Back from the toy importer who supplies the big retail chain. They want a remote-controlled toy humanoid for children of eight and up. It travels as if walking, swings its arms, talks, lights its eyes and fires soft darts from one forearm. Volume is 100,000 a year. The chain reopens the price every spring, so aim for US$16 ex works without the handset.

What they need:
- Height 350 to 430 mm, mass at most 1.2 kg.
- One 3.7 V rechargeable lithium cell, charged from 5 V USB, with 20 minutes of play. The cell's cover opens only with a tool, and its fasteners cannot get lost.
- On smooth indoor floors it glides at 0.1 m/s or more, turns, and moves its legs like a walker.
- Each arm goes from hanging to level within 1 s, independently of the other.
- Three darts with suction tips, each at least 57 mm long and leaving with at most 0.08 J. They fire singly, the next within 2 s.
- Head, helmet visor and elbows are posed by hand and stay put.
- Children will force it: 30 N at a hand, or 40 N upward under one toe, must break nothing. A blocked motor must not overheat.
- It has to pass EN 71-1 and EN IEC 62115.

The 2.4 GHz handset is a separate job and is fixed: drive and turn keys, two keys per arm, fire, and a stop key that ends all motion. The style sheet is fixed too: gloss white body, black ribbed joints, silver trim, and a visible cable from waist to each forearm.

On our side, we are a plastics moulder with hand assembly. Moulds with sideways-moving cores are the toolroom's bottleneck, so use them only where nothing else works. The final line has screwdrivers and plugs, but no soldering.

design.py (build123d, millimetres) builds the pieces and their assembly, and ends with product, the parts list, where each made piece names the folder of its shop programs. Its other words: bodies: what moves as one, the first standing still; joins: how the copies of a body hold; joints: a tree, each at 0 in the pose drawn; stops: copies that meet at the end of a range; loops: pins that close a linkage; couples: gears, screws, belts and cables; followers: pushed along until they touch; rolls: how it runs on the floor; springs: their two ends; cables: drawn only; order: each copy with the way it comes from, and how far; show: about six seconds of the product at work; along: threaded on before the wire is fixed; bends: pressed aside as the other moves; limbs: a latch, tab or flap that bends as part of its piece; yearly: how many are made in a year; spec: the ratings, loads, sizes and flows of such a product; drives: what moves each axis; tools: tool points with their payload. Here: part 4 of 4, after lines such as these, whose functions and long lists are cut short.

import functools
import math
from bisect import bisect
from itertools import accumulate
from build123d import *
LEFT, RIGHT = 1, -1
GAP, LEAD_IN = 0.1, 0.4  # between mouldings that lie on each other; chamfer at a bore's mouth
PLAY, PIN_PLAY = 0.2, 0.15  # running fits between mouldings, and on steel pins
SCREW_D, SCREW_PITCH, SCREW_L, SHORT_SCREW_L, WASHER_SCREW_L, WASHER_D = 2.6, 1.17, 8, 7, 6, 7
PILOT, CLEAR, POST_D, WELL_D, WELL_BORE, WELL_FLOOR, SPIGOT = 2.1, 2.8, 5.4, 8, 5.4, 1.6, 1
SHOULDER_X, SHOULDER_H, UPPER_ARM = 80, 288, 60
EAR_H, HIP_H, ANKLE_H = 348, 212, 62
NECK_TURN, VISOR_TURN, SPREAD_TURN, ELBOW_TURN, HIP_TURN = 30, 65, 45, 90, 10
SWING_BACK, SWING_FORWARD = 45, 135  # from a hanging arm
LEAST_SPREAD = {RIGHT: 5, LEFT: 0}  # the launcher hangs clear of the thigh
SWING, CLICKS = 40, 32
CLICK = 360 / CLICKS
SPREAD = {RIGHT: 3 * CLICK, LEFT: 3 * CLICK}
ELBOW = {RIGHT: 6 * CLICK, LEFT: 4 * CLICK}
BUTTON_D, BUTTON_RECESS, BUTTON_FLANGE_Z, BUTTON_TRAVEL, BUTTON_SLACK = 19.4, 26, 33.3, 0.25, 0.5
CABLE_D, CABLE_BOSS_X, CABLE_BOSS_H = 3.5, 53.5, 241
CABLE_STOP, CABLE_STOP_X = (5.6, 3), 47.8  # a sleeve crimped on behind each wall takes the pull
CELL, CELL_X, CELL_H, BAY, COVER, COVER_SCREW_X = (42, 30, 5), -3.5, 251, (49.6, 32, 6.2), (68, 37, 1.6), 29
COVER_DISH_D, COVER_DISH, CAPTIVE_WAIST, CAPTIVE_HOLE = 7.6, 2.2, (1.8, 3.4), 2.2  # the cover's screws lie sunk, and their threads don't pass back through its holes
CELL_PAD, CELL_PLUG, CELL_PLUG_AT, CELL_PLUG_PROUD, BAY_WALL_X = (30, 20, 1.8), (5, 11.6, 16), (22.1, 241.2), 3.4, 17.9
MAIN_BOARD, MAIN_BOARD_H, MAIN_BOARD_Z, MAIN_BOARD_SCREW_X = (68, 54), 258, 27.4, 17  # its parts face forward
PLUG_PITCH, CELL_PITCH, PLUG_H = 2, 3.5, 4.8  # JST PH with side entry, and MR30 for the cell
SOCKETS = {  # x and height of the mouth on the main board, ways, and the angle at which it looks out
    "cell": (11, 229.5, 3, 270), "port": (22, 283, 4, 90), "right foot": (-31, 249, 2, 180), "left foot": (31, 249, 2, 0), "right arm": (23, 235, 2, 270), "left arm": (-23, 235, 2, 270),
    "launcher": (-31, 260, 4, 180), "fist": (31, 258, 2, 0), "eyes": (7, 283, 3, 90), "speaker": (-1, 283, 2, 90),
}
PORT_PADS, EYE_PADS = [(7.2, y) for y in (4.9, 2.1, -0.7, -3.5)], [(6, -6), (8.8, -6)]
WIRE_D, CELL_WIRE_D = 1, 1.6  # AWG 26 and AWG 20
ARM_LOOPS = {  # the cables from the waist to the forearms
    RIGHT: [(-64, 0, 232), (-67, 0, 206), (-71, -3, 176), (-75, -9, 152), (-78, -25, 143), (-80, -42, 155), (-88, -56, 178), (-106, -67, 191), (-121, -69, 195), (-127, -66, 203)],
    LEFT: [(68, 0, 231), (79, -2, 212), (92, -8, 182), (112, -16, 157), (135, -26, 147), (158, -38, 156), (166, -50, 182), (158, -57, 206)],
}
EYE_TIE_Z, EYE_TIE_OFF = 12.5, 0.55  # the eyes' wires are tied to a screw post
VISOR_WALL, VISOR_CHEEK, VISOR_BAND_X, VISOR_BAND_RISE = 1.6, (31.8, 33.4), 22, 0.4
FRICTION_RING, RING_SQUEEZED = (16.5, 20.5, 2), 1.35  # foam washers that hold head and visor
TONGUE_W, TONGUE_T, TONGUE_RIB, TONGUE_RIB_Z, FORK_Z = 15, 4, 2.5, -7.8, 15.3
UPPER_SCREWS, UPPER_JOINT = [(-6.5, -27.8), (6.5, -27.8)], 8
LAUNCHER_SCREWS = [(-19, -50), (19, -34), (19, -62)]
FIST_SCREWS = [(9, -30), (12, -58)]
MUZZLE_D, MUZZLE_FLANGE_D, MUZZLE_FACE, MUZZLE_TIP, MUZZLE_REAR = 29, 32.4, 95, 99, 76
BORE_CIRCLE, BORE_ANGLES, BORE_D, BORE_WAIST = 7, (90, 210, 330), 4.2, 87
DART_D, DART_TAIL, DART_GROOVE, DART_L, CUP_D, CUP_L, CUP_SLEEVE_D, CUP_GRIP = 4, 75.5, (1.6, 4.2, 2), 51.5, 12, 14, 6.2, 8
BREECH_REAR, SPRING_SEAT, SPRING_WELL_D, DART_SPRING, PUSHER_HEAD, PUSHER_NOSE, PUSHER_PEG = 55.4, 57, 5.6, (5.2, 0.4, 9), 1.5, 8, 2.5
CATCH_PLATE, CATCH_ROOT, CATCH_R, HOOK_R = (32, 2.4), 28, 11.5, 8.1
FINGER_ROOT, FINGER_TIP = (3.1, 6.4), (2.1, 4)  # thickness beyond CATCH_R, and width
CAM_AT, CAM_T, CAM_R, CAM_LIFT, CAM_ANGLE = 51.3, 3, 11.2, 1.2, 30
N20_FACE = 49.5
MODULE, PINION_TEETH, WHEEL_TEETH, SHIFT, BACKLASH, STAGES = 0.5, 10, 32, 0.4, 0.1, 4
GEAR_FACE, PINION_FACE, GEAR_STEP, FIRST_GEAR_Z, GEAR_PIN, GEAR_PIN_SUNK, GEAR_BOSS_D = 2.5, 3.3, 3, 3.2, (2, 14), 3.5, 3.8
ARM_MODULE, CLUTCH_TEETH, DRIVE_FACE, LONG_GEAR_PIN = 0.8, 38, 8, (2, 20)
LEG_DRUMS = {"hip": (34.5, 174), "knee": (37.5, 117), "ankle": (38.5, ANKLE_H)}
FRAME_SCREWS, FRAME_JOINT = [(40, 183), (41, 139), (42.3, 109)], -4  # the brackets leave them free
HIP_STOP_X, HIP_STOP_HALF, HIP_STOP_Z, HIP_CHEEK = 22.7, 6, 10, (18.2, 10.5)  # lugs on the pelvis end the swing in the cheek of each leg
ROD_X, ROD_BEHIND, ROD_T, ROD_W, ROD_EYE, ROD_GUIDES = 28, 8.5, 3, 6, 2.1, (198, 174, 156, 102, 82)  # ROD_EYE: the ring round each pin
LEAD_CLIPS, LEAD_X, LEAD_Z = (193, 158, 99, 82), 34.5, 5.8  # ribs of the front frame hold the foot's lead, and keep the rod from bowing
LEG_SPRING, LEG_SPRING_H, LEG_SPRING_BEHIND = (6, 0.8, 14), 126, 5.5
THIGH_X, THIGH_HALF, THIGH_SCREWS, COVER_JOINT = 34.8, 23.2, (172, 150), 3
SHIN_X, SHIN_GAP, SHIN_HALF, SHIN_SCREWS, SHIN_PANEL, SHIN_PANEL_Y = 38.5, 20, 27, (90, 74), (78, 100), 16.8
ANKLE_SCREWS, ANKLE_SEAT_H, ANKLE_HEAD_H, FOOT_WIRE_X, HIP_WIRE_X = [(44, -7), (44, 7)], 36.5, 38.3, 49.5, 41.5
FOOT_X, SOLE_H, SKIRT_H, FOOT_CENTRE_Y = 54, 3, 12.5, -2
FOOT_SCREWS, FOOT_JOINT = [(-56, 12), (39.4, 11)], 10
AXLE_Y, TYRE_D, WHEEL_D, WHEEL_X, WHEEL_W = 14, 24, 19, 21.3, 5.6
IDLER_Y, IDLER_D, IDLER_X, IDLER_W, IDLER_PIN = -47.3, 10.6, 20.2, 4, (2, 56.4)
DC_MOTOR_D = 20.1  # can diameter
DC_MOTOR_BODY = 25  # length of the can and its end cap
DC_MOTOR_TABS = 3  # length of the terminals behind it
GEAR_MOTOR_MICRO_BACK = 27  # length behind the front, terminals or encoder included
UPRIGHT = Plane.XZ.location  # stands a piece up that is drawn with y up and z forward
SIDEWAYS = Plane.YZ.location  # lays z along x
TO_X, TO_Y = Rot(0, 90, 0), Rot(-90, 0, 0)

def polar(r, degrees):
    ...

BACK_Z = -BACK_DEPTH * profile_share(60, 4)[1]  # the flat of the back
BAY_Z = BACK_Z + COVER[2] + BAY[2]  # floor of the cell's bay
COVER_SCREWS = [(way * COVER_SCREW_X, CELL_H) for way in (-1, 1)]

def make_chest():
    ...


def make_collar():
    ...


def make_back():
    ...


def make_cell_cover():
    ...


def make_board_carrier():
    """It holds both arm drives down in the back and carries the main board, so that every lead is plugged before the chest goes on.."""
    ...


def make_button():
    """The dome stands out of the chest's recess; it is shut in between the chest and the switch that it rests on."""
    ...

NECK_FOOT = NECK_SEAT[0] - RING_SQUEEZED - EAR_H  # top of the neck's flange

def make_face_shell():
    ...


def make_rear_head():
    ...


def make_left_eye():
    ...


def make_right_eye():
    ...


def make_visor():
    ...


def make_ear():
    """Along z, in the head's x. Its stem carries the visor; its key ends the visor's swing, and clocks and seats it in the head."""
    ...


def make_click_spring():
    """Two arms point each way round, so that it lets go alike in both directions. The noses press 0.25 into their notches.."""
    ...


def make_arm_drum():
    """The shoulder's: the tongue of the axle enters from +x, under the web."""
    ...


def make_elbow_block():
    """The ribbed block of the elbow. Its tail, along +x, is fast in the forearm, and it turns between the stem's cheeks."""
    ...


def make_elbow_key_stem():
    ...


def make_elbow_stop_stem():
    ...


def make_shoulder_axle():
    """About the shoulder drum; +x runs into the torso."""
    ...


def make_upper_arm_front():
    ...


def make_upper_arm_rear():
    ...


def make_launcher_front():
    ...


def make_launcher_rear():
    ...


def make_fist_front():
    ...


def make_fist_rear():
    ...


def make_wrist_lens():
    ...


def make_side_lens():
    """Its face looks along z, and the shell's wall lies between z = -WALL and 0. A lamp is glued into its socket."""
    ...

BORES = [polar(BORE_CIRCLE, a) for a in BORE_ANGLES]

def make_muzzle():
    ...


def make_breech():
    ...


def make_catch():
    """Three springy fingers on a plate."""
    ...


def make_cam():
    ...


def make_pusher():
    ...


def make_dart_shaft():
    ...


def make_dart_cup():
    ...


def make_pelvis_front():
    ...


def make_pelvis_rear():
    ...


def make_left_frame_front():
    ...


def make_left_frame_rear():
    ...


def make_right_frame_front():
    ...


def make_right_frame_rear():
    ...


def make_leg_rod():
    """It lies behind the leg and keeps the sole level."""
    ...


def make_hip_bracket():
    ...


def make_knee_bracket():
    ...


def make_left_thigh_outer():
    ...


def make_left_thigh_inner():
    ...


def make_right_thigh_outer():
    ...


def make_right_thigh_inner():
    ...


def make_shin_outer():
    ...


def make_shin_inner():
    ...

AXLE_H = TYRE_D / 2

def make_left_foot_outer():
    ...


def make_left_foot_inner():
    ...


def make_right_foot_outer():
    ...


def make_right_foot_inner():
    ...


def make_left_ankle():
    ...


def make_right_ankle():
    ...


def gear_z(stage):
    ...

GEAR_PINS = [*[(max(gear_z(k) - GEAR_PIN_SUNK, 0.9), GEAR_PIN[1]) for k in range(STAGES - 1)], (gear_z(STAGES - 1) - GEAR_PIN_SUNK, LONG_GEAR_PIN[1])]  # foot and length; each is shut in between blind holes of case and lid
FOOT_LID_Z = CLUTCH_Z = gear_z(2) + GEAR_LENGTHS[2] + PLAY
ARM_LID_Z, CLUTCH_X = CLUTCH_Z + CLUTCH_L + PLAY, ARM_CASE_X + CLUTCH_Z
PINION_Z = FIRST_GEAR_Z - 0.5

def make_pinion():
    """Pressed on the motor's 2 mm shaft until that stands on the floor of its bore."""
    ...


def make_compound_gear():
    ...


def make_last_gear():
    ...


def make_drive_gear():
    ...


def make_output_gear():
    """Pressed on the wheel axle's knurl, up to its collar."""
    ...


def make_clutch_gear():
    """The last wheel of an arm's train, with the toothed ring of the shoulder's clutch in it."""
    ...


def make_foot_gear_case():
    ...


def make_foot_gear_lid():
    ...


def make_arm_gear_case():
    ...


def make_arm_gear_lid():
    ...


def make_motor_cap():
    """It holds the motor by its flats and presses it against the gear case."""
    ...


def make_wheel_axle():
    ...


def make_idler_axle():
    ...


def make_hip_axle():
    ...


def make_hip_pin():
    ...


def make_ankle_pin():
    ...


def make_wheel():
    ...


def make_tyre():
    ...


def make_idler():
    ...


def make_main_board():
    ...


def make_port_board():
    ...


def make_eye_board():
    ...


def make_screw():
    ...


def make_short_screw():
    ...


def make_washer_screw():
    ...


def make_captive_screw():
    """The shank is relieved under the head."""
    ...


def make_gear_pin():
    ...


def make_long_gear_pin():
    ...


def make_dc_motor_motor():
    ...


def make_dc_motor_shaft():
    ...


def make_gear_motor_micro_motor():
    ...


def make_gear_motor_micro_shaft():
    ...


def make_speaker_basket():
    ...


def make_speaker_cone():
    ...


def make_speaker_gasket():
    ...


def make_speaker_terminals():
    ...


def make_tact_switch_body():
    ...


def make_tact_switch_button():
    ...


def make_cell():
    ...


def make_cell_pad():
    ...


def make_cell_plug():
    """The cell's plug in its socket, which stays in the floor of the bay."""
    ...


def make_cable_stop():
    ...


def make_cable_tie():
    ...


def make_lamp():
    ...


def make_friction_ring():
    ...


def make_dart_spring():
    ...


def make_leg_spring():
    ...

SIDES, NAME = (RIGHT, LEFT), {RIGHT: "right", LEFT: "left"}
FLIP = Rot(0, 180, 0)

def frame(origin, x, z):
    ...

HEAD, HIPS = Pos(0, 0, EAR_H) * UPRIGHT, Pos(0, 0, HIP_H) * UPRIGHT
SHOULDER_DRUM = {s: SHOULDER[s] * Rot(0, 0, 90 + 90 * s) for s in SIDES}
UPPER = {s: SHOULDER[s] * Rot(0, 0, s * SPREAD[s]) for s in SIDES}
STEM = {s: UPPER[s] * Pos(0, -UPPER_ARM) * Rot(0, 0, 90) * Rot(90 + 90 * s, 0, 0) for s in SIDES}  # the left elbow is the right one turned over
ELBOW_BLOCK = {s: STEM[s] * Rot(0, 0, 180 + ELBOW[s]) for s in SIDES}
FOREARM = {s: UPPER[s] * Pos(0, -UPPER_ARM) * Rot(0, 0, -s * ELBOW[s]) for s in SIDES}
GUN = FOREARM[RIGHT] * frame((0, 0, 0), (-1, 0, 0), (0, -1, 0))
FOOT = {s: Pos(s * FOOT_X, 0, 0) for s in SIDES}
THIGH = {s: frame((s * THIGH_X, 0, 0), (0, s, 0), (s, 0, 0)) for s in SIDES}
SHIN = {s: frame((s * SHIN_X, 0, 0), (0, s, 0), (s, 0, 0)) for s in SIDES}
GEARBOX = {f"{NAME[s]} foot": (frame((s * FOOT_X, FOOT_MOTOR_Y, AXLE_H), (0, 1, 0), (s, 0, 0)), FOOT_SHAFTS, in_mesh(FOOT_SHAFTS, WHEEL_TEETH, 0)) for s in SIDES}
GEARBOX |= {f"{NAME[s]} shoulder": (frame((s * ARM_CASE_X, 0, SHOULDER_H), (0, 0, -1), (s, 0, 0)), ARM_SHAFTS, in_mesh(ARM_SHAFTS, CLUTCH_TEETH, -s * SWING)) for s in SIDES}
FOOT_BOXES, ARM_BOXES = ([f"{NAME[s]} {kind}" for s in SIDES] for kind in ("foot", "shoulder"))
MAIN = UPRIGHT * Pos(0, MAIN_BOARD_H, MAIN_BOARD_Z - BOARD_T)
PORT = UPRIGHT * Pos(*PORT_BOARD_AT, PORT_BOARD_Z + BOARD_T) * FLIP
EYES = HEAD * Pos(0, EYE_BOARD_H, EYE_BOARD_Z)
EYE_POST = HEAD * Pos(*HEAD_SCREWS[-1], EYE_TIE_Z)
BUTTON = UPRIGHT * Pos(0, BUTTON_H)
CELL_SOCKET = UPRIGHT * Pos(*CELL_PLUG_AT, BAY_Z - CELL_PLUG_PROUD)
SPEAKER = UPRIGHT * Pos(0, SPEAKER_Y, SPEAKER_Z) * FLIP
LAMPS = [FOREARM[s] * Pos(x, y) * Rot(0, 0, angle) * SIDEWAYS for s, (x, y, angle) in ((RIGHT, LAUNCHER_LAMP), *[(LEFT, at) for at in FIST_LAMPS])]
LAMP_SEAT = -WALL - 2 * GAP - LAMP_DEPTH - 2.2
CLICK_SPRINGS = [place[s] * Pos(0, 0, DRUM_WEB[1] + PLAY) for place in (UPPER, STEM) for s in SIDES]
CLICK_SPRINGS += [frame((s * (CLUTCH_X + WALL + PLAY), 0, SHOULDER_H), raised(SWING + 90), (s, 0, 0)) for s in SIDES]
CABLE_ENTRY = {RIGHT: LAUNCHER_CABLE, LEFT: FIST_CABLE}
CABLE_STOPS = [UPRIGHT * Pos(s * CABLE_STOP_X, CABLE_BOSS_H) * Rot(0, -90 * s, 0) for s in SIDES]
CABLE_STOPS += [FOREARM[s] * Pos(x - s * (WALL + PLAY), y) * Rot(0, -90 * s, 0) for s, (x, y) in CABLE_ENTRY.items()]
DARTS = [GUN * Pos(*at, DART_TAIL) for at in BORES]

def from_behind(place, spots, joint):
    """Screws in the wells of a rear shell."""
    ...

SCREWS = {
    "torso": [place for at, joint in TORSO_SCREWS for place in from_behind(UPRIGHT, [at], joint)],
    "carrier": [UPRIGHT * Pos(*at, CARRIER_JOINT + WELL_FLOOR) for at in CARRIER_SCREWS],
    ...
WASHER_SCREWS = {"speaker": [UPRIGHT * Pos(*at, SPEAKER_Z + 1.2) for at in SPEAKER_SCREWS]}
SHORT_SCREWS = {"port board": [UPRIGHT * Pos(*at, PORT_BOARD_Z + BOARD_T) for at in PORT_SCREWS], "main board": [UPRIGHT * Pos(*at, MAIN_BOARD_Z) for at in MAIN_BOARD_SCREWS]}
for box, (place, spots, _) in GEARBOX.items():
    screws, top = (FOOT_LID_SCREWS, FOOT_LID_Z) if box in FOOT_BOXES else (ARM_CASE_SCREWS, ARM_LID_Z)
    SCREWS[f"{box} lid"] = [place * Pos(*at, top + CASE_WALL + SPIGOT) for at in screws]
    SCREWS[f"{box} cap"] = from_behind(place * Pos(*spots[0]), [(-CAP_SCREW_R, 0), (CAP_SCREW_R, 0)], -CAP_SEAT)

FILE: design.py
for s, side in NAME.items():
    pivot = -TONGUE_T / 2 - GAP
    SCREWS[f"{side} upper arm"] = from_behind(UPPER[s], [(0, 0)], pivot) + from_behind(UPPER[s], UPPER_SCREWS, UPPER_JOINT)
    SCREWS[f"{side} elbow"] = from_behind(STEM[s], [(0, 0)], pivot)
    SCREWS[f"{side} forearm"] = from_behind(FOREARM[s], FIST_SCREWS if s == LEFT else LAUNCHER_SCREWS, 0)
    SCREWS[f"{side} frame"] = from_behind(UPRIGHT, [(s * x, y) for x, y in FRAME_SCREWS], FRAME_JOINT)
    SCREWS[f"{side} thigh"] = from_behind(THIGH[s], [(0, y) for y in THIGH_SCREWS], COVER_JOINT)
    SCREWS[f"{side} shin"] = from_behind(SHIN[s], [(0, y) for y in SHIN_SCREWS], COVER_JOINT)
    SCREWS[f"{side} foot"] = from_behind(frame((s * FOOT_X, 0, 0), (0, s, 0), (s, 0, 0)), [(s * y, z) for y, z in FOOT_SCREWS], FOOT_JOINT)
    SCREWS[f"{side} ankle"] = [Pos(s * x, y, ANKLE_HEAD_H) for x, y in ANKLE_SCREWS]

LEVELS = [PINION_Z, *[gear_z(k) for k in range(STAGES)], CLUTCH_Z]
TRAINS = {box: [place * Pos(*at, z) * Rot(0, 0, turn) for at, z, turn in zip(spots, LEVELS, turns)] for box, (place, spots, turns) in GEARBOX.items()}
PINS = {box: [place * Pos(*at, z) for at, (z, _) in zip(spots[1:-1], GEAR_PINS)] for box, (place, spots, _) in GEARBOX.items()}
COMPOUND_GEARS, SHORT_PINS = {box: train[1:3] for box, train in TRAINS.items()}, {box: pins[:3] for box, pins in PINS.items()}
MOTORS = [place * Pos(*spots[0]) for place, spots, _ in GEARBOX.values()]
FEET, ARM_DRIVES = ([GEARBOX[box][0] for box in boxes] for boxes in (FOOT_BOXES, ARM_BOXES))
WHEELS = [FOOT[s] * Pos(0, AXLE_Y, AXLE_H) * Rot(0, 90 * way, 0) * Pos(0, 0, WHEEL_X) for s in SIDES for way in (-1, 1)]
IDLERS = [FOOT[s] * Pos(0, IDLER_Y, IDLER_D / 2) * Rot(0, 90 * way, 0) * Pos(0, 0, IDLER_X) for s in SIDES for way in (-1, 1)]
BRACKETS = {drum: [Pos(s * LEG_DRUMS[drum][0], 0, 0) * Rot(0, 0, turn) * UPRIGHT for s in SIDES for turn in (0, 180)] for drum in ("hip", "knee")}
RINGS = [HEAD * Pos(0, NECK_FOOT + RING_SQUEEZED / 2) * TO_Y, *[HEAD * Pos(s * (VISOR_CHEEK[1] + RING_SQUEEZED / 2), 0) * TO_X for s in SIDES]]


def copies(part, places):
    return [place * part for place in places]


def every(groups):
    return [place for places in groups.values() for place in places]


if __name__ == "__main__":
    assembly = Compound(children=[
        UPRIGHT * make_back(),  # Back-1
        UPRIGHT * make_chest(),  # Chest-1
        UPRIGHT * make_collar(),  # Collar-1
        BUTTON * Pos(0, 0, BUTTON_FLANGE_Z) * make_button(),  # Button-1
        UPRIGHT * Pos(0, CELL_H, BACK_Z + COVER[2]) * FLIP * make_cell_cover(),  # Cell cover-1
        UPRIGHT * Pos(CELL_X, CELL_H, BAY_Z) * FLIP * make_cell(),  # Cell-1
        UPRIGHT * Pos(CELL_X, CELL_H, BACK_Z + COVER[2]) * make_cell_pad(),  # Cell pad-1
        CELL_SOCKET * make_cell_plug(),  # Cell plug-1
        SPEAKER * make_speaker_basket(),  # Speaker-1
        SPEAKER * make_speaker_cone(),  # Speaker cone-1
        SPEAKER * make_speaker_gasket(),  # Speaker gasket-1
        SPEAKER * make_speaker_terminals(),  # Speaker terminals-1
        UPRIGHT * make_board_carrier(),  # Board carrier-1
        MAIN * make_main_board(),  # Main board-1
        PORT * make_port_board(),  # Port board-1
        BUTTON * Pos(0, 0, MAIN_BOARD_Z) * make_tact_switch_body(),  # Button switch-1
        BUTTON * Pos(0, 0, MAIN_BOARD_Z) * make_tact_switch_button(),  # Button plunger-1
        HEAD * make_face_shell(),  # Face shell-1
        HEAD * make_rear_head(),  # Rear head-1
        HEAD * make_left_eye(),  # Left eye-1
        HEAD * make_right_eye(),  # Right eye-1
        EYES * make_eye_board(),  # Eye board-1
        EYE_POST * Pos(-EYE_TIE_OFF, 0) * Rot(0, 0, 90) * Rot(90, 0, 0) * make_cable_tie(),  # Cable tie-1
        Pos(0, 0, EAR_H) * make_visor(),  # Visor-1
        *copies(make_ear(), [frame((0, 0, EAR_H), (0, 0, 1), (s, 0, 0)) for s in SIDES]),  # Ear
        *copies(make_friction_ring(), RINGS),  # Friction ring
        *copies(make_shoulder_axle(), [SHOULDER_DRUM[s] for s in SIDES]),  # Shoulder axle
        *copies(make_arm_drum(), [SHOULDER_DRUM[s] for s in SIDES]),  # Arm drum
        *copies(make_click_spring(), CLICK_SPRINGS),  # Click spring
        *copies(make_upper_arm_front(), [UPPER[s] for s in SIDES]),  # Upper arm front
        *copies(make_upper_arm_rear(), [UPPER[s] for s in SIDES]),  # Upper arm rear
        *copies(make_elbow_key_stem(), [STEM[s] for s in SIDES]),  # Elbow key stem
        *copies(make_elbow_stop_stem(), [STEM[s] for s in SIDES]),  # Elbow stop stem
        *copies(make_elbow_block(), [ELBOW_BLOCK[s] for s in SIDES]),  # Elbow block
        FOREARM[RIGHT] * make_launcher_front(),  # Launcher front-1
        FOREARM[RIGHT] * make_launcher_rear(),  # Launcher rear-1
        FOREARM[LEFT] * make_fist_front(),  # Fist front-1
        FOREARM[LEFT] * make_fist_rear(),  # Fist rear-1
        FOREARM[LEFT] * make_wrist_lens(),  # Wrist lens-1
        *copies(make_side_lens(), LAMPS),  # Side lens
        *copies(make_lamp(), [place * Pos(0, 0, LAMP_SEAT) for place in LAMPS]),  # Lamp
        *copies(make_cable_stop(), CABLE_STOPS),  # Cable stop
        GUN * make_muzzle(),  # Muzzle-1
        GUN * make_breech(),  # Breech-1
        GUN * make_catch(),  # Catch-1
        GUN * Pos(0, 0, N20_FACE) * make_gear_motor_micro_motor(),  # Launcher motor-1
        GUN * Pos(0, 0, N20_FACE) * Rot(0, 0, CAM_ANGLE) * make_gear_motor_micro_shaft(),  # Launcher motor shaft-1
        GUN * Pos(0, 0, CAM_AT) * Rot(0, 0, CAM_ANGLE) * make_cam(),  # Cam-1
        *copies(make_pusher(), DARTS),  # Pusher
        *copies(make_dart_spring(), [GUN * Pos(*at, SPRING_SEAT) for at in BORES]),  # Dart spring
        *copies(make_dart_shaft(), DARTS),  # Dart shaft
        *copies(make_dart_cup(), [place * Pos(0, 0, DART_L - CUP_GRIP) for place in DARTS]),  # Dart cup
        *copies(make_arm_gear_case(), ARM_DRIVES),  # Arm gear case
        *copies(make_arm_gear_lid(), ARM_DRIVES),  # Arm gear lid
        *copies(make_dc_motor_motor(), MOTORS),  # Motor
        *copies(make_dc_motor_shaft(), MOTORS),  # Motor shaft
        *copies(make_motor_cap(), MOTORS),  # Motor cap
        *copies(make_pinion(), [train[0] for train in TRAINS.values()]),  # Pinion
        *copies(make_compound_gear(), every(COMPOUND_GEARS)),  # Compound gear
        *copies(make_last_gear(), [train[3] for train in TRAINS.values()]),  # Last gear
        *copies(make_output_gear(), [TRAINS[box][4] for box in FOOT_BOXES]),  # Output gear
        *copies(make_drive_gear(), [TRAINS[box][4] for box in ARM_BOXES]),  # Drive gear
        *copies(make_clutch_gear(), [TRAINS[box][5] for box in ARM_BOXES]),  # Clutch gear
        *copies(make_gear_pin(), every(SHORT_PINS)),  # Gear pin
        *copies(make_long_gear_pin(), [PINS[box][3] for box in ARM_BOXES]),  # Long gear pin
        HIPS * make_pelvis_front(),  # Pelvis front-1
        HIPS * make_pelvis_rear(),  # Pelvis rear-1
        Pos(0, 0, HIP_H) * TO_X * make_hip_axle(),  # Hip axle-1
        Pos(0, ROD_BEHIND, HIP_H) * TO_X * make_hip_pin(),  # Hip pin-1
        UPRIGHT * make_right_frame_front(),  # Right frame front-1
        UPRIGHT * make_right_frame_rear(),  # Right frame rear-1
        UPRIGHT * make_left_frame_front(),  # Left frame front-1
        UPRIGHT * make_left_frame_rear(),  # Left frame rear-1
        *copies(make_leg_rod(), [Pos(s * ROD_X, ROD_BEHIND, 0) * SIDEWAYS for s in SIDES]),  # Leg rod
        *copies(make_leg_spring(), [Pos(s * ROD_X, LEG_SPRING_BEHIND, LEG_SPRING_H) for s in SIDES]),  # Leg spring
        *copies(make_hip_bracket(), BRACKETS["hip"]),  # Hip bracket
        *copies(make_knee_bracket(), BRACKETS["knee"]),  # Knee bracket
        THIGH[RIGHT] * make_right_thigh_outer(),  # Right thigh outer-1
        THIGH[RIGHT] * make_right_thigh_inner(),  # Right thigh inner-1
        THIGH[LEFT] * make_left_thigh_outer(),  # Left thigh outer-1
        THIGH[LEFT] * make_left_thigh_inner(),  # Left thigh inner-1
        *copies(make_shin_outer(), [SHIN[s] for s in SIDES]),  # Shin outer
        *copies(make_shin_inner(), [SHIN[s] for s in SIDES]),  # Shin inner
        Pos(0, 0, 0) * make_right_ankle(),  # Right ankle-1
        Pos(0, 0, 0) * make_left_ankle(),  # Left ankle-1
        *copies(make_ankle_pin(), [Pos(s * LEG_DRUMS["ankle"][0], y, ANKLE_H) * Rot(0, 90 * s, 0) for s in SIDES for y in (0, ROD_BEHIND)]),  # Ankle pin
        FOOT[RIGHT] * make_right_foot_outer(),  # Right foot outer-1
        FOOT[RIGHT] * make_right_foot_inner(),  # Right foot inner-1
        FOOT[LEFT] * make_left_foot_outer(),  # Left foot outer-1
        FOOT[LEFT] * make_left_foot_inner(),  # Left foot inner-1
        *copies(make_foot_gear_case(), FEET),  # Foot gear case
        *copies(make_foot_gear_lid(), FEET),  # Foot gear lid
        *copies(make_wheel_axle(), [FOOT[s] * Pos(0, AXLE_Y, AXLE_H) * Rot(0, 90 * s, 0) for s in SIDES]),  # Wheel axle
        *copies(make_wheel(), WHEELS),  # Wheel
        *copies(make_tyre(), WHEELS),  # Tyre
        *copies(make_idler_axle(), [FOOT[s] * Pos(0, IDLER_Y, IDLER_D / 2) * TO_X for s in SIDES]),  # Idler axle
        *copies(make_idler(), IDLERS),  # Idler
        *copies(make_screw(), every(SCREWS)),  # Screw
        *copies(make_short_screw(), every(SHORT_SCREWS)),  # Short screw
        *copies(make_captive_screw(), from_behind(UPRIGHT, COVER_SCREWS, BACK_Z + COVER_DISH + WELL_FLOOR)),  # Captive screw
        *copies(make_washer_screw(), every(WASHER_SCREWS)),  # Washer screw
    ])


# ---------------------------------------------------------------- The product

WHITE, BLACK, SILVER, NATURAL, GREEN = "white plastic", "black plastic", "#a9aaa8 metallic paint", "#eeeadc plastic", "#0c2a1e plastic"
ACETAL, STEEL, HARD_STEEL = "acetal (POM)", "cold-heading steel C10C", "bolt steel 23MnB4"
MADE = [
    ("ABS", WHITE, "Back, Chest, Cell cover, Face shell, Rear head, Upper arm front, Upper arm rear, Launcher front, Launcher rear, Fist front, Fist rear, Shin outer, Shin inner"),
    ("ABS", WHITE, "Right thigh outer, Right thigh inner, Left thigh outer, Left thigh inner, Right foot outer, Right foot inner, Left foot outer, Left foot inner"),
    ("ABS", BLACK, "Ear, Arm drum, Elbow block, Muzzle, Breech, Pelvis front, Pelvis rear, Right frame front, Right frame rear, Left frame front, Left frame rear"),
    ("PA6-GF30", BLACK, "Leg rod"),
    ("ABS", BLACK, "Arm gear case, Arm gear lid, Foot gear case, Foot gear lid, Motor cap, Wheel, Board carrier"),
    ("ABS", SILVER, "Collar, Visor, Shoulder axle, Elbow key stem, Elbow stop stem, Hip bracket, Knee bracket, Right ankle, Left ankle"),
    ("PC", GREEN, "Button, Wrist lens, Side lens"),
    ("PC", "#0b1a2c plastic", "Left eye, Right eye"),
    (ACETAL, NATURAL, "Pinion, Compound gear, Last gear, Output gear, Drive gear, Catch, Pusher, Idler"),
    (ACETAL, BLACK, "Click spring"),
    ("PA6", NATURAL, "Clutch gear, Cam"),
    ("PP", "#ee6a10 plastic", "Dart shaft"),
    ("TPE", "#c4162c plastic", "Dart cup"),
    ("TPE", "black rubber", "Tyre"),
    (STEEL, "nickel", "Wheel axle, Idler axle"),
    (HARD_STEEL, "nickel", "Hip axle, Hip pin, Ankle pin"),
    ("spring steel", "steel", "Dart spring, Leg spring"),
    ("FR4", "green", "Main board, Port board, Eye board"),
]
MOTOR_130, MOTOR_N20, TACT = "small brushed DC motor 130, 3.7 V, 13000 rpm, 1.1 A at stall", "micro metal gear motor N20, 3 V, 15 rpm", "tactile switch 6 x 6 x 5, surface mount, 1.6 N"
LOUDSPEAKER = "small loudspeaker 36 x 5.5, 8 ohm, 0.5 W"
PIECES = {name: {"folder": name.lower().replace(" ", "_"), "material": material, "finish": finish} for material, finish, names in MADE for name in names.split(", ")}
PIECES["Click spring"]["flexible"] = True
PIECES |= {
    "Screw": {"bought": f"TAPPING {SCREW_D}x{SCREW_L}"},
    "Short screw": {"bought": f"TAPPING {SCREW_D}x{SHORT_SCREW_L}"},
    "Washer screw": {"bought": f"washer-head tapping screw {SCREW_D} x {WASHER_SCREW_L}", "material": "steel", "finish": "zinc steel", "grams": 0.5, "threads": [{"male": True, "d": SCREW_D, "pitch": -SCREW_PITCH, "from": [0, 0, 0], "to": [0, 0, -WASHER_SCREW_L]}]},
    "Captive screw": {"bought": f"captive pan-head tapping screw {SCREW_D} x {SCREW_L}, relieved shank", "material": "steel", "finish": "zinc steel", "grams": 0.4, "threads": [{"male": True, "d": SCREW_D, "pitch": -SCREW_PITCH, "from": [0, 0, -CAPTIVE_WAIST[1]], "to": [0, 0, -SCREW_L]}]},
    "Gear pin": {"bought": "ISO2338 {}x{}".format(*GEAR_PIN)},
    "Long gear pin": {"bought": "ISO2338 {}x{}".format(*LONG_GEAR_PIN)},
    "Friction ring": {"bought": "EPDM foam washer {} x {} x {}".format(*FRICTION_RING), "material": "foam", "finish": "black", "grams": 0.04},
    "Lamp": {"bought": "LED 3", "finish": "green"},
    "Motor": {"bought": MOTOR_130, "material": "steel", "finish": "zinc steel", "grams": 16.6},
    "Motor shaft": {"bought": MOTOR_130, "material": "steel", "finish": "steel", "grams": 0.27},
    "Launcher motor": {"bought": MOTOR_N20, "material": "steel", "finish": "zinc steel", "grams": 8.5},
    "Launcher motor shaft": {"bought": MOTOR_N20, "material": "steel", "finish": "steel", "grams": 1.5},
    "Button switch": {"bought": TACT, "material": "pa6", "finish": BLACK, "grams": 0.25},
    "Button plunger": {"bought": TACT, "material": "pom", "finish": "grey plastic", "grams": 0.034},
    "Cell": {"bought": "high-rate lithium polymer pouch cell 503040, 3.7 V, 600 mAh, 10 C, with protection board, thermistor and plug", "material": "cell in aluminium foil", "finish": "aluminium", "grams": 12},
    "Cell pad": {"bought": "self-adhesive foam pad {} x {} x {}".format(*CELL_PAD), "material": "foam", "finish": "black", "grams": 0.1},
    "Cell plug": {"bought": "wire-to-wire plug and socket MR30, 3 ways, 3.5 mm pitch, keyed, 15 A", "material": "pa6", "finish": "yellow plastic", "grams": 2},
    "Cable stop": {"bought": "crimp sleeve {} x {} x {}, cable stop".format(CABLE_D, *CABLE_STOP), "material": "aluminium", "finish": "aluminium", "grams": 0.13},
    "Cable tie": {"bought": "cable tie 2.5 x 100, nylon, 80 N", "material": "pa66", "finish": "natural white nylon", "grams": 0.3, "flexible": True},
    "Speaker": {"bought": LOUDSPEAKER, "material": "zinc steel", "finish": "zinc steel", "grams": 8.5},
    "Speaker cone": {"bought": LOUDSPEAKER, "material": "paper or polyester film", "finish": "black", "grams": 0.26, "flexible": True},
    "Speaker gasket": {"bought": LOUDSPEAKER, "material": "grey board", "finish": "grey", "grams": 0.15},
    "Speaker terminals": {"bought": LOUDSPEAKER, "material": "epoxy board with solder pads", "finish": "green", "grams": 0.057},
}


def numbered(name, groups):
    """The copies' names, group by group."""
    count = iter(range(1, 200))
    return {group: [f"{name}-{next(count)}" for _ in places] for group, places in groups.items()}


def spot(place, *point):
    return list((place * Pos(*point)).position)


def toward(place, *way):
    return list(Vector(spot(place, *way)) - place.position)


def hinge(name, on, moves, at, axis, span=None, **more):
    return {"name": name, "type": "hinge", "on": on, "moves": moves, "at": list(at), "axis": list(axis), **({"range": span} if span else {}), **more}


def put(names, way=None, travel=40, **more):
    return {"put": [names] if isinstance(names, str) else names, **({"from": list(way), "travel": travel} if way else {}), **more}


def group(name, *steps):
    return {"group": name, "steps": list(steps)}


screw, short_screw, washer_screw = numbered("Screw", SCREWS), numbered("Short screw", SHORT_SCREWS), numbered("Washer screw", WASHER_SCREWS)
gear, gear_pin = numbered("Compound gear", COMPOUND_GEARS), numbered("Gear pin", SHORT_PINS)
UP, DOWN, AHEAD, BEHIND, ACROSS = (0, 0, 1), (0, 0, -1), (0, -1, 0), (0, 1, 0), (1, 0, 0)

MOTOR_RPM, MOTOR_RATED, MOTOR_STALL, STAGE_YIELD = 13000, 0.0007, 0.002, 0.9  # N m; a blocked motor draws 1.1 A through its winding of 3.3 ohm
PUSHER_STROKE = MUZZLE_REAR - DART_TAIL + PUSHER_NOSE
CATCH_LIFT = round(math.degrees((CAM_LIFT + GAP) / (CAM_AT - CATCH_ROOT)), 1)

bodies = {
    "torso": [],
    "button": ["Button-1", "Button plunger-1"],
    "head": ["Face shell-1", "Rear head-1", "Left eye-1", "Right eye-1", "Eye board-1", "Cable tie-1", "Ear-1", "Ear-2", "Friction ring-1", "Friction ring-2", "Friction ring-3", *screw["head"], *screw["eye board"]],
    "visor": ["Visor-1"],
    "cam": ["Cam-1", "Launcher motor shaft-1"],
    "right forearm": ["Launcher front-1", "Launcher rear-1", "Side lens-1", "Lamp-1", "Muzzle-1", "Breech-1", "Catch-1", "Launcher motor-1", "Dart spring-1", "Dart spring-2", "Dart spring-3", *screw["breech"]],
    "left forearm": ["Fist front-1", "Fist rear-1", "Wrist lens-1", "Side lens-2", "Side lens-3", "Lamp-2", "Lamp-3"],
}
joints = [
    hinge("neck", "torso", "head", (0, 0, EAR_H), UP, [-NECK_TURN, NECK_TURN], holds_by=["Friction ring-1", "Back-1"]),
    hinge("visor", "head", "visor", (0, 0, EAR_H), ACROSS, [0, VISOR_TURN], holds_by=["Friction ring-2", "Visor-1"]),
    {"name": "button", "type": "slide", "on": "torso", "moves": "button", "at": spot(BUTTON, 0, 0, BUTTON_FLANGE_Z), "axis": BEHIND, "range": [0, BUTTON_TRAVEL], "holds_by": "hand"},  # the cap only rests on the plunger, whose spring brings both back
]
joins = [
    ["Collar-1", "Chest-1", "glue"], ["Cell pad-1", "Cell cover-1", "glue"], ["Cell plug-1", "Back-1", "glue"], ["Button switch-1", "Main board-1", "solder"],
    ["Left eye-1", "Face shell-1", "glue"], ["Right eye-1", "Face shell-1", "glue"], ["Wrist lens-1", "Fist front-1", "glue"], ["Cable tie-1", "Face shell-1", "tie"],
    ["Hip pin-1", "Pelvis rear-1", "press"],
    *[[f"Lamp-{n}", f"Side lens-{n}", "glue"] for n in (1, 2, 3)],
    *[[f"Side lens-{n}", shell, "glue"] for n, shell in ((1, "Launcher rear-1"), (2, "Fist rear-1"), (3, "Fist rear-1"))],
]
couples, loops, stops, springs, followers, bends, drives, limbs, steps = ([] for _ in range(9))

# Legs: each is a parallelogram of frame and rod, centred by a spring, on a foot with its own drive.
# A foot that drives alone swings the legs, which asks 0.09 to 0.13 N m about the upright; tyres and idlers hold 0.17. With the hips at their stops, the robot turns.
for n, s in enumerate(SIDES, 1):
    side, Side, out = NAME[s], NAME[s].title(), (s, 0, 0)
    pair = [2 * n - 1, 2 * n]
    bodies[f"{side} leg"] = [f"{Side} frame front-1", f"{Side} frame rear-1", f"{Side} thigh outer-1", f"{Side} thigh inner-1", f"Shin outer-{n}", f"Shin inner-{n}", f"Leg spring-{n}"]
    bodies[f"{side} leg"] += [*[f"{kind} bracket-{k}" for kind in ("Hip", "Knee") for k in pair], *screw[f"{side} frame"], *screw[f"{side} thigh"], *screw[f"{side} shin"]]
    bodies[f"{side} rod"] = [f"Leg rod-{n}"]
    bodies[f"{side} foot"] = [f"{Side} foot outer-1", f"{Side} foot inner-1", f"{Side} ankle-1", *[f"Ankle pin-{k}" for k in pair], f"Foot gear case-{n}", f"Foot gear lid-{n}", f"Motor-{n}", f"Motor cap-{n}"]
    bodies[f"{side} foot"] += [*gear_pin[f"{side} foot"], *[name for where in ("foot", "ankle", "foot lid", "foot cap") for name in screw[f"{side} {where}"]]]
    bodies[f"{side} wheels"] = [f"Wheel axle-{n}", f"Output gear-{n}", *[f"{kind}-{k}" for kind in ("Wheel", "Tyre") for k in pair]]
    bodies[f"{side} idlers"] = [f"Idler axle-{n}", *[f"Idler-{k}" for k in pair]]
    joints += [
        hinge(f"{side} hip", "torso", f"{side} leg", (s * HIP_CHEEK[0], 0, HIP_H), (-1, 0, 0), [-HIP_TURN, HIP_TURN]),  # no motor: it swings when one foot drives and the other stands
        hinge(f"{side} ankle", f"{side} leg", f"{side} foot", (s * SHIN_X, 0, ANKLE_H), (-1, 0, 0)),
        hinge(f"{side} rod", "torso", f"{side} rod", (s * ROD_X, ROD_BEHIND, HIP_H), (-1, 0, 0)),
        hinge(f"{side} wheels", f"{side} foot", f"{side} wheels", (s * FOOT_X, AXLE_Y, AXLE_H), ACROSS),
        hinge(f"{side} idlers", f"{side} foot", f"{side} idlers", (s * FOOT_X, IDLER_Y, IDLER_D / 2), ACROSS),
    ]
    loops.append({"between": [f"{side} rod", f"{side} foot"], "at": [s * ROD_X, ROD_BEHIND, ANKLE_H], "axis": ACROSS})
    stops += [{"joint": f"{side} hip", "at": way * HIP_TURN, "between": [f"{Side} frame front-1", "Pelvis front-1"]} for way in (-1, 1)]
    springs.append({"copy": f"Leg spring-{n}", "from": [f"{side} leg", [s * ROD_X, LEG_SPRING_BEHIND, LEG_SPRING_H]], "to": [f"{side} rod", [s * ROD_X, LEG_SPRING_BEHIND, LEG_SPRING_H + LEG_SPRING[2]]], "window": True})
    joins += [[f"Output gear-{n}", f"Wheel axle-{n}", "press"], [f"Ear-{n}", "Face shell-1", "glue"]]
    for k, half in zip(pair, ("front", "rear")):
        joins += [[f"Wheel-{k}", f"Wheel axle-{n}", "press"], [f"Tyre-{k}", f"Wheel-{k}", "press"], [f"Idler-{k}", f"Idler axle-{n}", "press"], [f"Ankle pin-{k}", f"{Side} ankle-1", "press"]]
        joins += [[f"{kind} bracket-{k}", f"{Side} frame {half}-1", "glue"] for kind in ("Hip", "Knee")]

# Arms: each has its own motor, which turns the shoulder through a click clutch; spread and elbow are set by hand.
# At either end of the swing the axle's lug meets the ramp in the back and the clutch slips, and from there the controller times its moves.
for n, s in enumerate(SIDES, 1):
    side, at = NAME[s], (s * CLUTCH_X, 0, SHOULDER_H)
    bodies[f"{side} clutch gear"] = [f"Clutch gear-{n}"]
    bodies[f"{side} shoulder"] = [f"Shoulder axle-{n}", f"Arm drum-{n}", f"Click spring-{n + 4}"]
    bodies[f"{side} upper arm"] = [f"Upper arm front-{n}", f"Upper arm rear-{n}", f"Click spring-{n}", f"Elbow key stem-{n}", f"Elbow stop stem-{n}", f"Click spring-{n + 2}", *screw[f"{side} upper arm"], *screw[f"{side} elbow"]]
    bodies[f"{side} forearm"] += [f"Elbow block-{n}", f"Cable stop-{n + 2}", *screw[f"{side} forearm"]]
    straight, swing = {f"{side} elbow": -ELBOW[s]}, [-SWING_BACK - SWING, SWING_FORWARD - SWING]
    clicks = [[f"Click spring-{n + 4}", f"Clutch gear-{n}"], [f"Click spring-{n}", f"Arm drum-{n}"], [f"Click spring-{n + 2}", f"Elbow block-{n}"]]
    joints += [
        hinge(f"{side} shoulder swing", "torso", f"{side} clutch gear", at, (-1, 0, 0), swing, after=straight),
        hinge(f"{side} shoulder clutch", f"{side} clutch gear", f"{side} shoulder", at, (-1, 0, 0), swing, holds_by=clicks[0], after=straight),
        hinge(f"{side} shoulder spread", f"{side} shoulder", f"{side} upper arm", UPPER[s].position, toward(UPPER[s], 0, 0, s), [LEAST_SPREAD[s] - SPREAD[s], SPREAD_TURN - SPREAD[s]], holds_by=clicks[1], after=straight),
        hinge(f"{side} elbow", f"{side} upper arm", f"{side} forearm", FOREARM[s].position, toward(UPPER[s], 0, 0, -s), [-ELBOW[s], ELBOW_TURN - ELBOW[s]], holds_by=clicks[2]),
    ]
    stops += [{"joint": f"{side} shoulder {kind}", "at": end, "between": [f"Shoulder axle-{n}", "Back-1"]} for kind in ("swing", "clutch") for end in swing]
    bends += clicks if s == RIGHT else []

# Gear trains, from each motor to its output
for n, (box, train) in enumerate(TRAINS.items(), 1):
    foot, k = box in FOOT_BOXES, (n - 1) % 2 + 1
    kind, carrier, output = ("Foot", box, box.replace("foot", "wheels")) if foot else ("Arm", "torso", f"{box} swing")
    axis = next(joint["axis"] for joint in joints if joint["name"] == output)
    wheels = [*gear[box], f"Last gear-{n}", *([] if foot else [f"Drive gear-{k}"])]
    names = [f"{box} motor", *[f"{box} gear {i}" for i in range(1, len(wheels) + 1)], output]
    parts = [f"Pinion-{n}", *wheels, f"Output gear-{k}" if foot else f"Clutch gear-{k}"]
    ratios = [count / PINION_TEETH for count in [WHEEL_TEETH] * STAGES + ([] if foot else [CLUTCH_TEETH])]
    for i, ratio in enumerate(ratios):
        bodies[names[i]] = [parts[i]]
        joints.append(hinge(names[i], carrier, names[i], train[i].position, axis))
        couples.append({"follows": names[i], "drive": names[i + 1], "ratio": -ratio, "between": parts[i : i + 2]})
    bodies[f"{box} motor"].append(f"Motor shaft-{n}")
    joins.append([f"Pinion-{n}", f"Motor shaft-{n}", "press"])
    gain = math.prod(ratio * STAGE_YIELD for ratio in ratios)  # the speed is that without load
    drives.append({"joint": output, "by": [f"Motor-{n}", f"Motor shaft-{n}"], "rated": round(MOTOR_RATED * gain, 3), "peak": round(MOTOR_STALL * gain, 2), "speed": round(6 * MOTOR_RPM / math.prod(ratios)), "brake": False})
    top, under = toward(train[0], 0, 0, 1), toward(train[0], 0, 0, -1)
    steps += [
        group(f"{box} motor", put([f"Motor-{n}", f"Motor shaft-{n}"]), put(f"Pinion-{n}", top)),
        group(f"{box} output", put(f"Wheel axle-{k}"), put(parts[-1], top)) if foot else group(f"{box} output", put(parts[-1]), put(f"Click spring-{k + 4}", top)),
        group(
            f"{box} gearbox", put(f"{kind} gear case-{k}"), put([*gear_pin[box], *([] if foot else [f"Long gear pin-{k}"])], top), put(f"@{box} motor", under), put(f"Motor cap-{n}", under), put(screw[f"{box} cap"], under),
            *[put(name, top) for name in wheels], put(f"@{box} output", top, 70), put(f"{kind} gear lid-{k}", top), put(screw[f"{box} lid"], top),
        ),
    ]

# Launcher: the cam lifts one finger of the catch after the other, and that bore's spring throws its dart
SHOT = toward(GUN, 0, 0, 1)
joints.append(hinge("launcher cam", "right forearm", "cam", spot(GUN, 0, 0, CAM_AT), SHOT))
drives.append({"joint": "launcher cam", "by": ["Launcher motor-1", "Launcher motor shaft-1"], "rated": 0.08, "peak": 0.25, "speed": 90, "brake": False})
for n, (angle, place) in enumerate(zip(BORE_ANGLES, DARTS), 1):
    x, y = polar(CATCH_R + PLAY, angle)
    limbs.append({"name": f"finger {n}", "of": "Catch-1", "box": [[x - 5, y - 5, CATCH_ROOT + 0.5], [x + 5, y + 5, MUZZLE_FACE]], "at": spot(GUN, *polar(CATCH_R + FINGER_ROOT[0] / 2, angle), CATCH_ROOT + 0.5), "axis": toward(GUN, *polar(1, angle + 90), 0), "range": [0, CATCH_LIFT]})
    bodies[f"dart {n}"], bodies[f"pusher {n}"] = [f"Dart shaft-{n}", f"Dart cup-{n}"], [f"Pusher-{n}"]
    slide = {"type": "slide", "on": "right forearm", "at": list(place.position), "axis": SHOT}
    joints.append({"name": f"dart {n}", "moves": f"dart {n}", **slide, "range": [0, MUZZLE_TIP - DART_TAIL], "comes_out": True, "after": {"launcher cam": angle - CAM_ANGLE}})  # it flies on at about 5 m/s, 0.02 J; the slide ends at the muzzle
    joints.append({"name": f"pusher {n}", "moves": f"pusher {n}", **slide, "range": [0, PUSHER_STROKE]})
    followers += [{"joint": f"finger {n}", "between": [f"finger {n}", "Cam-1"], "toward": -1}, {"joint": f"pusher {n}", "between": [f"Pusher-{n}", f"Dart shaft-{n}"], "toward": 1}]
    springs.append({"copy": f"Dart spring-{n}", "from": ["right forearm", spot(place, 0, 0, SPRING_SEAT - DART_TAIL)], "to": [f"pusher {n}", spot(place, 0, 0, -PUSHER_NOSE - PUSHER_HEAD)]})
    joins.append([f"Dart cup-{n}", f"Dart shaft-{n}", "overmould"])

# Order of assembly
for n, s in enumerate(SIDES, 1):
    side, Side, out, inward = NAME[s], NAME[s].title(), (s, 0, 0), (-s, 0, 0)
    a, b = 2 * n - 1, 2 * n
    inner_idler, outer_idler = (f"Idler-{a}", f"Idler-{b}")[::s]
    steps += [
        group(f"{side} drive", put(f"@{side} foot gearbox"), put(f"Wheel-{a}", (-1, 0, 0)), put(f"Wheel-{b}", ACROSS), put(f"Tyre-{a}", (-1, 0, 0)), put(f"Tyre-{b}", ACROSS)),
        group(f"{side} idlers", put(f"Idler axle-{n}"), put(outer_idler, out)),
        group(
            f"{side} foot", put(f"{Side} foot outer-1"), put(f"@{side} idlers", inward, 60), put(f"@{side} drive", inward, 60), put(inner_idler, inward), put(f"{Side} foot inner-1", inward, 60),
            put(screw[f"{side} foot"], inward, 70), put(f"{Side} ankle-1", UP), put(screw[f"{side} ankle"], UP),
        ),
        group(f"{side} rod", put(f"Leg rod-{n}"), put(f"Leg spring-{n}", out)),
        group(f"{side} frame rear", put(f"{Side} frame rear-1"), put(f"@{side} rod", AHEAD)),
        group(  # the foot's lead, with its plug on, is laid into the clips of the open front frame before the rear one closes over it
            f"{side} leg", put(f"@{side} foot"), put(f"{Side} frame front-1", UP), put(f"@{side} frame rear", BEHIND), put(screw[f"{side} frame"], BEHIND), put([f"Ankle pin-{a}", f"Ankle pin-{b}"], out, 50),
            put([f"Hip bracket-{a}", f"Knee bracket-{a}"], AHEAD), put([f"Hip bracket-{b}", f"Knee bracket-{b}"], BEHIND), put(f"{Side} thigh outer-1", out), put(f"Shin outer-{n}", out),
            put(f"Shin inner-{n}", inward), put(screw[f"{side} shin"], inward), put(f"{Side} thigh inner-1", inward), put(screw[f"{side} thigh"], inward),
        ),
    ]
steps.append(group(
    "legs", put("Pelvis rear-1"), put("Hip pin-1", ACROSS, 60), put("Hip axle-1", AHEAD), put("@right leg", (-1, 0, 0), 50), put("@left leg", ACROSS, 50),
    put("Pelvis front-1", AHEAD), put(screw["pelvis"], BEHIND),
))
LOAD = toward(GUN, 0, 0, -1)
steps += [
    group("cam", put(["Launcher motor-1", "Launcher motor shaft-1"]), put("Cam-1", SHOT)),
    group(
        "gun", put("Muzzle-1"), put("Catch-1", LOAD), put([f"Pusher-{n}" for n in (1, 2, 3)], LOAD, 60), put([f"Dart spring-{n}" for n in (1, 2, 3)], LOAD, 60),
        put("Breech-1", LOAD, 60), put(screw["breech"], LOAD, 60), put("@cam", LOAD),
    ),
    *[group(f"lamp {n}", put(f"Side lens-{n}"), put(f"Lamp-{n}", toward(place, 0, 0, -1))) for n, place in enumerate(LAMPS, 1)],
    *[group(f"dart {n}", put(f"Dart shaft-{n}"), put(f"Dart cup-{n}", SHOT)) for n in (1, 2, 3)],
]
for n, s in enumerate(SIDES, 1):
    side, front, rear = NAME[s], toward(UPPER[s], 0, 0, 1), toward(UPPER[s], 0, 0, -1)
    shell, works = ("Launcher", ["@gun", "@lamp 1"]) if s == RIGHT else ("Fist", ["@lamp 2", "@lamp 3"])
    steps += [group("fist front", put("Fist front-1"), put("Wrist lens-1", rear))] if s == LEFT else []
    steps += [
        group(f"{side} elbow", put(f"Elbow stop stem-{n}"), *[put(name, toward(STEM[s], 0, 0, 1)) for name in (f"Elbow block-{n}", f"Click spring-{n + 2}", f"Elbow key stem-{n}")], put(screw[f"{side} elbow"], toward(STEM[s], 0, 0, -1))),
        group(f"{side} shoulder", put(f"Arm drum-{n}"), put(f"Shoulder axle-{n}", (-s, 0, 0))),
        group(
            f"{side} forearm", put(f"{shell} rear-1"), *[put(name, front, 60) for name in (*works, f"Cable stop-{n + 2}")], put(f"@{side} elbow", front, 50),
            put("@fist front" if s == LEFT else "Launcher front-1", front), put(screw[f"{side} forearm"], rear),
        ),
        group(
            f"{side} arm", put(f"Upper arm rear-{n}"), put(f"@{side} forearm", front, 60), put(f"@{side} shoulder", front, 50), put(f"Click spring-{n}", front), put(f"Upper arm front-{n}", front),
            put(screw[f"{side} upper arm"], rear), put(f"@{side} shoulder gearbox", (-s, 0, 0)),
        ),
    ]
steps += [
    group(
        "head", put("Face shell-1"), put(["Left eye-1", "Right eye-1"], BEHIND), put("Eye board-1", BEHIND), put(screw["eye board"], BEHIND), put("Cable tie-1", in_place="tied"), put("Rear head-1", BEHIND), put(screw["head"], BEHIND),
        put("Friction ring-1", DOWN), put("Visor-1", UP, 60), *[step for n, s in enumerate(SIDES, 1) for step in (put(f"Friction ring-{n + 1}", (s, 0, 0)), put(f"Ear-{n}", (s, 0, 0)))],
    ),
    group("main board", put("Main board-1"), put(["Button switch-1", "Button plunger-1"], AHEAD)),
    group("chest", put("Chest-1"), put("Collar-1", BEHIND, 50)),
    group("cell cover", put("Cell cover-1"), put("Cell pad-1", AHEAD), *[put(f"Captive screw-{n}", BEHIND, lead=SCREW_PITCH, at=spot(UPRIGHT, *at, 0)) for n, at in enumerate(COVER_SCREWS, 1)]),
    put("Back-1"), put("Cell plug-1", AHEAD), put(["Cable stop-1", "Cable stop-2"], AHEAD),
    put(["Speaker-1", "Speaker cone-1", "Speaker gasket-1", "Speaker terminals-1"], AHEAD, 50), put(washer_screw["speaker"], AHEAD), put("Port board-1", AHEAD, 50), put(short_screw["port board"], AHEAD),
    put("@legs", AHEAD, 70), put("@right arm", AHEAD, 60), put("@left arm", AHEAD, 60), put("@head", AHEAD, 60), put("Board carrier-1", AHEAD, 50), put(screw["carrier"], AHEAD, 50),
    put("@main board", AHEAD), put(short_screw["main board"], AHEAD),  # all ten leads are plugged in now, from the open front
    put("Button-1", AHEAD), put("@chest", AHEAD, 50), put(screw["torso"], BEHIND, 60),
    put("Cell-1", BEHIND), put("@cell cover", BEHIND), *[put(f"@dart {n}", SHOT, 30) for n in (1, 2, 3)],
]


def on(body, place, *points):
    return [(body, Vector(spot(place, *point))) for point in points]


def cable(d, finish, way):
    ahead = [b[1] - a[1] for a, b in zip([way[0], *way], [*way[1:], way[-1]])]
    return {"d": d, "finish": finish, "through": [[body, list(at), list(heading.normalized())] for (body, at), heading in zip(way, ahead)]}


def wires(starts, way, ends, d=WIRE_D, across=(0.7, 0.7, 0.7)):
    """Single cores side by side, each from its own terminal to its own terminal."""
    beside = [Vector(across) * (d * (k - (len(starts) - 1) / 2)) for k in range(len(starts))]
    return [cable(d, f"{colour} pvc", [*a, *[(body, at + shift) for body, at in way], *b]) for colour, a, shift, b in zip(("red", "black", "yellow", "blue"), starts, beside, ends)]


def plug(name):
    """Where the cores leave a socket of the main board."""
    x, h, ways, angle = SOCKETS[name]
    mouth = UPRIGHT * Pos(x, h, MAIN_BOARD_Z + PLUG_H / 2) * Rot(0, 0, angle)
    pitch, deep = (CELL_PITCH, 6) if name == "cell" else (PLUG_PITCH, 2)
    return [on("torso", mouth, *[(out, (k - (ways - 1) / 2) * pitch, 0) for out in (-deep, 2)]) for k in range(ways)]


def terminals(body, place, half, tip, lead_in=3):
    return [on(body, place, (way * half, 0, tip - lead_in), (way * half, 0, tip)) for way in (-1, 1)]


def sheath_end(body, place, x, y, count):
    return [on(body, place, (x + math.copysign(3, x), y + dy, dz), (x, y + dy, dz))[::-1] for dy, dz in (polar(0.75, 360 * k / count + 45) for k in range(count))]


# Electrics. The cell (3.7 V, 6 A) feeds the main board through MR30 plugs (15 A), AWG 20 cores and a resettable fuse that holds 3 A. The slide switch in the back turns three 4 A MOSFETs on, which give
#   VM, 3.7 V, 5.4 A at most (four blocked motors of 1.1 A, the launcher 0.6 A, amplifier and lamps 0.4 A) and about 1.8 A in play;  +3V0, 3 V, 0.1 A: controller, radio and speech memory;
#   VBUS, 5 V, 0.3 A, from the USB socket on the port board: the charger, which watches the cell's thermistor. While it is there the controller moves nothing.
# Each of the four 130 motors (1.1 A at stall) has an H-bridge of four MOSFETs (3.6 A), which the controller drives directly, and a resettable fuse of its own that holds 0.5 A and cuts a blocked motor off.
#   Feet: sockets "right foot" and "left foot" (JST PH, 2 A), a pair of cores down each leg.  Arms: sockets "right arm" and "left arm".
# Launcher motor (0.6 A): a MOSFET, its diode, a shunt and a resettable fuse, socket "launcher", four-core cable with its lamp.
# The shunt brings the motor down to its 3 V, and tells the controller when the cam has passed a finger.
# Lamps of the fist: socket "fist", two-core cable.  Eyes: socket "eyes" (three ways, so that no motor's plug fits), through the neck.  Speaker: amplifier, socket "speaker".
# The chest button, lit from the main board, wakes the controller, and stops all motors as the remote's stop key does. There are no brakes and no encoders: moves are timed.
WORLD, MOTOR_TAB = Location(), (0.33 * DC_MOTOR_D, -DC_MOTOR_BODY - DC_MOTOR_TABS)
TIED = [polar(POST_D / 2 + WIRE_D / 2 + GAP, angle) for angle in (170, 190)]
CELL_LEADS, SHEATH_X = (-CELL_PITCH, 0, CELL_PITCH), CABLE_STOP_X - CABLE_STOP[1]
cables = [
    *wires(plug("cell"), on("torso", WORLD, (12, -25.5, 223), (16, -17, 226.5), (21, -9, 230), (22.1, -3, 231)), [on("torso", CELL_SOCKET, (0, y - 3, CELL_PLUG[2] + 5.5 + y / 2), (0, y, CELL_PLUG[2])) for y in CELL_LEADS], CELL_WIRE_D, (1.05, 0, 0)),
    *wires([on("torso", CELL_SOCKET, (0, y, 0), (-1.5, y, -1.4)) for y in CELL_LEADS], [], [on("torso", CELL_SOCKET, (CELL_X + CELL[0] / 2 - CELL_PLUG_AT[0], y, -1)) for y in CELL_LEADS], CELL_WIRE_D),
    *wires(plug("port"), on("torso", WORLD, (21.5, -27, 288), (21.5, -18, 291), (21, 0, 299), (22, 9, 294)), [on("torso", PORT, (*pad, -4), (*pad, 0)) for pad in PORT_PADS], across=(1.05, 0, 0)),
    *wires(plug("right arm"), on("torso", WORLD, (24.5, -27, 229.5), (26, -18, 232), (27, -3, 232), (22, 4, 235)), [on("torso", MOTORS[2], (way * MOTOR_TAB[0], 3, MOTOR_TAB[1] - 2.5), (way * MOTOR_TAB[0], 0, MOTOR_TAB[1])) for way in (-1, 1)]),
    *wires(plug("left arm"), on("torso", WORLD, (-23, -27, 229.5), (-21, -18, 232)), terminals("torso", MOTORS[3], *MOTOR_TAB)),
    *wires(plug("speaker"), on("torso", WORLD, (-1, -27, 288), (-1, -16, 287), (0, 4, 279)), [on("torso", SPEAKER, (x, -11.2, -9), (x, -11.2, -4.8)) for x in (-1.6, 1.6)]),
    *wires(
        plug("eyes")[::2], on("torso", WORLD, (7, -27, 290), (6, -16, 299), (3, -4, 303.5)) + on("head", WORLD, (1, 0, 310), (1, -1, 323), (1.5, -10, 328), (4, -19, 330)),
        [on("head", EYE_POST, (x - 0.8, y, 5), (x, y, 2), (x, y, 0), (x, y, -2), (x - 1.5, y + 2.5, -4.5)) + on("head", EYES, (*pad, -5), (*pad, 0)) for (x, y), pad in zip(TIED, EYE_PADS)],
    ),
]
for n, s in enumerate(SIDES):
    side, out = NAME[s], lambda *points: [(s * x, y, z) for x, y, z in points]
    way = on("torso", WORLD, *out((36.5, -26.5, 246), (37.5, -23, 238), (39.5, -14, 232), (41, -5, 231.5)))
    way += on(f"{side} leg", WORLD, *out((HIP_WIRE_X, 0, 227), (HIP_WIRE_X - 2, -2, 220), *[(LEAD_X, -LEAD_Z, h) for h in (HIP_H, *LEAD_CLIPS[:2], THIGH_SCREWS[1], *LEAD_CLIPS[2:], 72)], (43, -5, 59), (FOOT_WIRE_X - 3, 0, 48)))
    way += on(f"{side} foot", WORLD, *out((FOOT_WIRE_X, 0, 39), (FOOT_WIRE_X, 0, 31), (42, -5, 24), (30, -11, 19), (22, -17, 14)))
    cables += wires(plug(f"{side} foot"), way, terminals(f"{side} foot", MOTORS[n], *MOTOR_TAB), across=(1, 0, 0))
    socket, entry, forearm = "launcher" if s == RIGHT else "fist", CABLE_ENTRY[s], f"{side} forearm"
    inner, cores = entry[0] - s * 6, SOCKETS[socket][2]
    waist = on("torso", UPRIGHT, *out(*[(x, CABLE_BOSS_H, 0) for x in (SHEATH_X, CABLE_BOSS_X, CABLE_BOSS_X + 2)]))
    loop = [("torso" if k < 3 else forearm, Vector(at)) for k, at in enumerate(ARM_LOOPS[s])]
    cables.append(cable(CABLE_D, "black rubber", [*waist, *loop, *on(forearm, FOREARM[s], *[(x, entry[1], 0) for x in (entry[0] + 2 * s, entry[0], inner)])]))
    ends = [on("torso", UPRIGHT, *out((SHEATH_X - 2, CABLE_BOSS_H + dy + 1, dz + 2), (SHEATH_X, CABLE_BOSS_H + dy, dz))) for dy, dz in (polar(0.75, 360 * k / cores + 45) for k in range(cores))]
    cables += wires(plug(socket), on("torso", WORLD, *out((37.5, -27.5, 256), (42.5, -22, 251), (43.5, -12, 248))), ends, across=(0, 0, 1.05))
    starts = [end[::-1] for end in sheath_end(forearm, FOREARM[s], inner - s * 3, entry[1], cores)]
    legs = [terminals(forearm, place, 1.25, LAMP_SEAT - 4) for place in LAMPS]
    if s == RIGHT:
        tab = GEAR_MOTOR_MICRO_BACK - N20_FACE - 0.5
        motor = [on(forearm, FOREARM[s], (x - 4, tab, z), (x, tab, z / 2)) for x, z in ((4, 1.6), (-4, -1.6))]
        cables += wires(starts[:2], on(forearm, FOREARM[s], (-16, -35, 0), (-10, -31, 0), (-9.5, -26, 0)), motor)
        cables += wires(starts[2:], on(forearm, FOREARM[s], (-22.6, -43, 3), (-22.8, -50, 3.4), (-21, -56, 3), (-16, -60, 1)), legs[0])
    else:
        cables += wires(starts, on(forearm, FOREARM[s], (20, -40, 0), (15, -46, 0)), legs[1]) + wires(starts, on(forearm, FOREARM[s], (18, -39, 2), (8, -43, 2)), legs[2])

STEP, SHOT_TURN = HIP_TURN - 3, BORE_ANGLES[0] - CAM_ANGLE
STRIDE = polar(HIP_H - ANKLE_H, STEP)[1]  # the torso goes so far over the standing foot
product = {
    "name": "Remote-controlled humanoid toy robot",
    "yearly": 100000,
    "pieces": PIECES,
    "bodies": bodies,
    "joins": joins,
    "joints": joints,
    "stops": stops,
    "loops": loops,
    "couples": couples,
    "followers": followers,
    "limbs": limbs,
    "bends": bends,
    "springs": springs,
    "drives": drives,
    "tools": [{"on": "Muzzle-1", "at": spot(GUN, 0, 0, MUZZLE_TIP), "payload_kg": 0.003}],
    "rolls": {"along": AHEAD, "wheels": [[f"{NAME[s]} {joint}", f"{kind}-{2 * n - 1}", f"{kind}-{2 * n}"] for n, s in enumerate(SIDES, 1) for joint, kind in (("wheels", "Tyre"), ("idlers", "Idler"))]},
    "cables": cables,
    "order": steps,
    "show": [
        {"light": True, "move": {"button": BUTTON_TRAVEL, "neck": 20, "right shoulder spread": -2 * CLICK, "right elbow": -ELBOW[RIGHT], "left elbow": -2 * CLICK}, "seconds": 0.8},
        {"move": {"button": 0, "roll": STRIDE, "right hip": STEP, "left hip": -STEP, "right shoulder swing": -60, "left shoulder swing": 20}, "seconds": 0.8},
        {"move": {"neck": -20, "roll": 3 * STRIDE, "right hip": -STEP, "left hip": STEP, "right shoulder swing": 10, "left shoulder swing": -60}, "seconds": 0.9},
        {"move": {"neck": 0, "roll": 4 * STRIDE, "right hip": 0, "left hip": 0, "left shoulder swing": 10}, "seconds": 0.6},
        {"move": {"roll": 4 * STRIDE + 100, "right shoulder swing": 80, "left shoulder swing": 80, "left shoulder spread": CLICK}, "seconds": 1},
        {"move": {"visor": VISOR_TURN, "right shoulder swing": 90 - SWING, "left shoulder swing": -SWING}, "seconds": 1},
        {"move": {"launcher cam": SHOT_TURN}, "seconds": 0.7},
        {"move": {"dart 1": MUZZLE_TIP - DART_TAIL}, "seconds": 0.4},
    ],
    "spec": {"grams": 1007, "size": [None, None, 390], "volts": 3.7, "run_hours": 0.33},
}
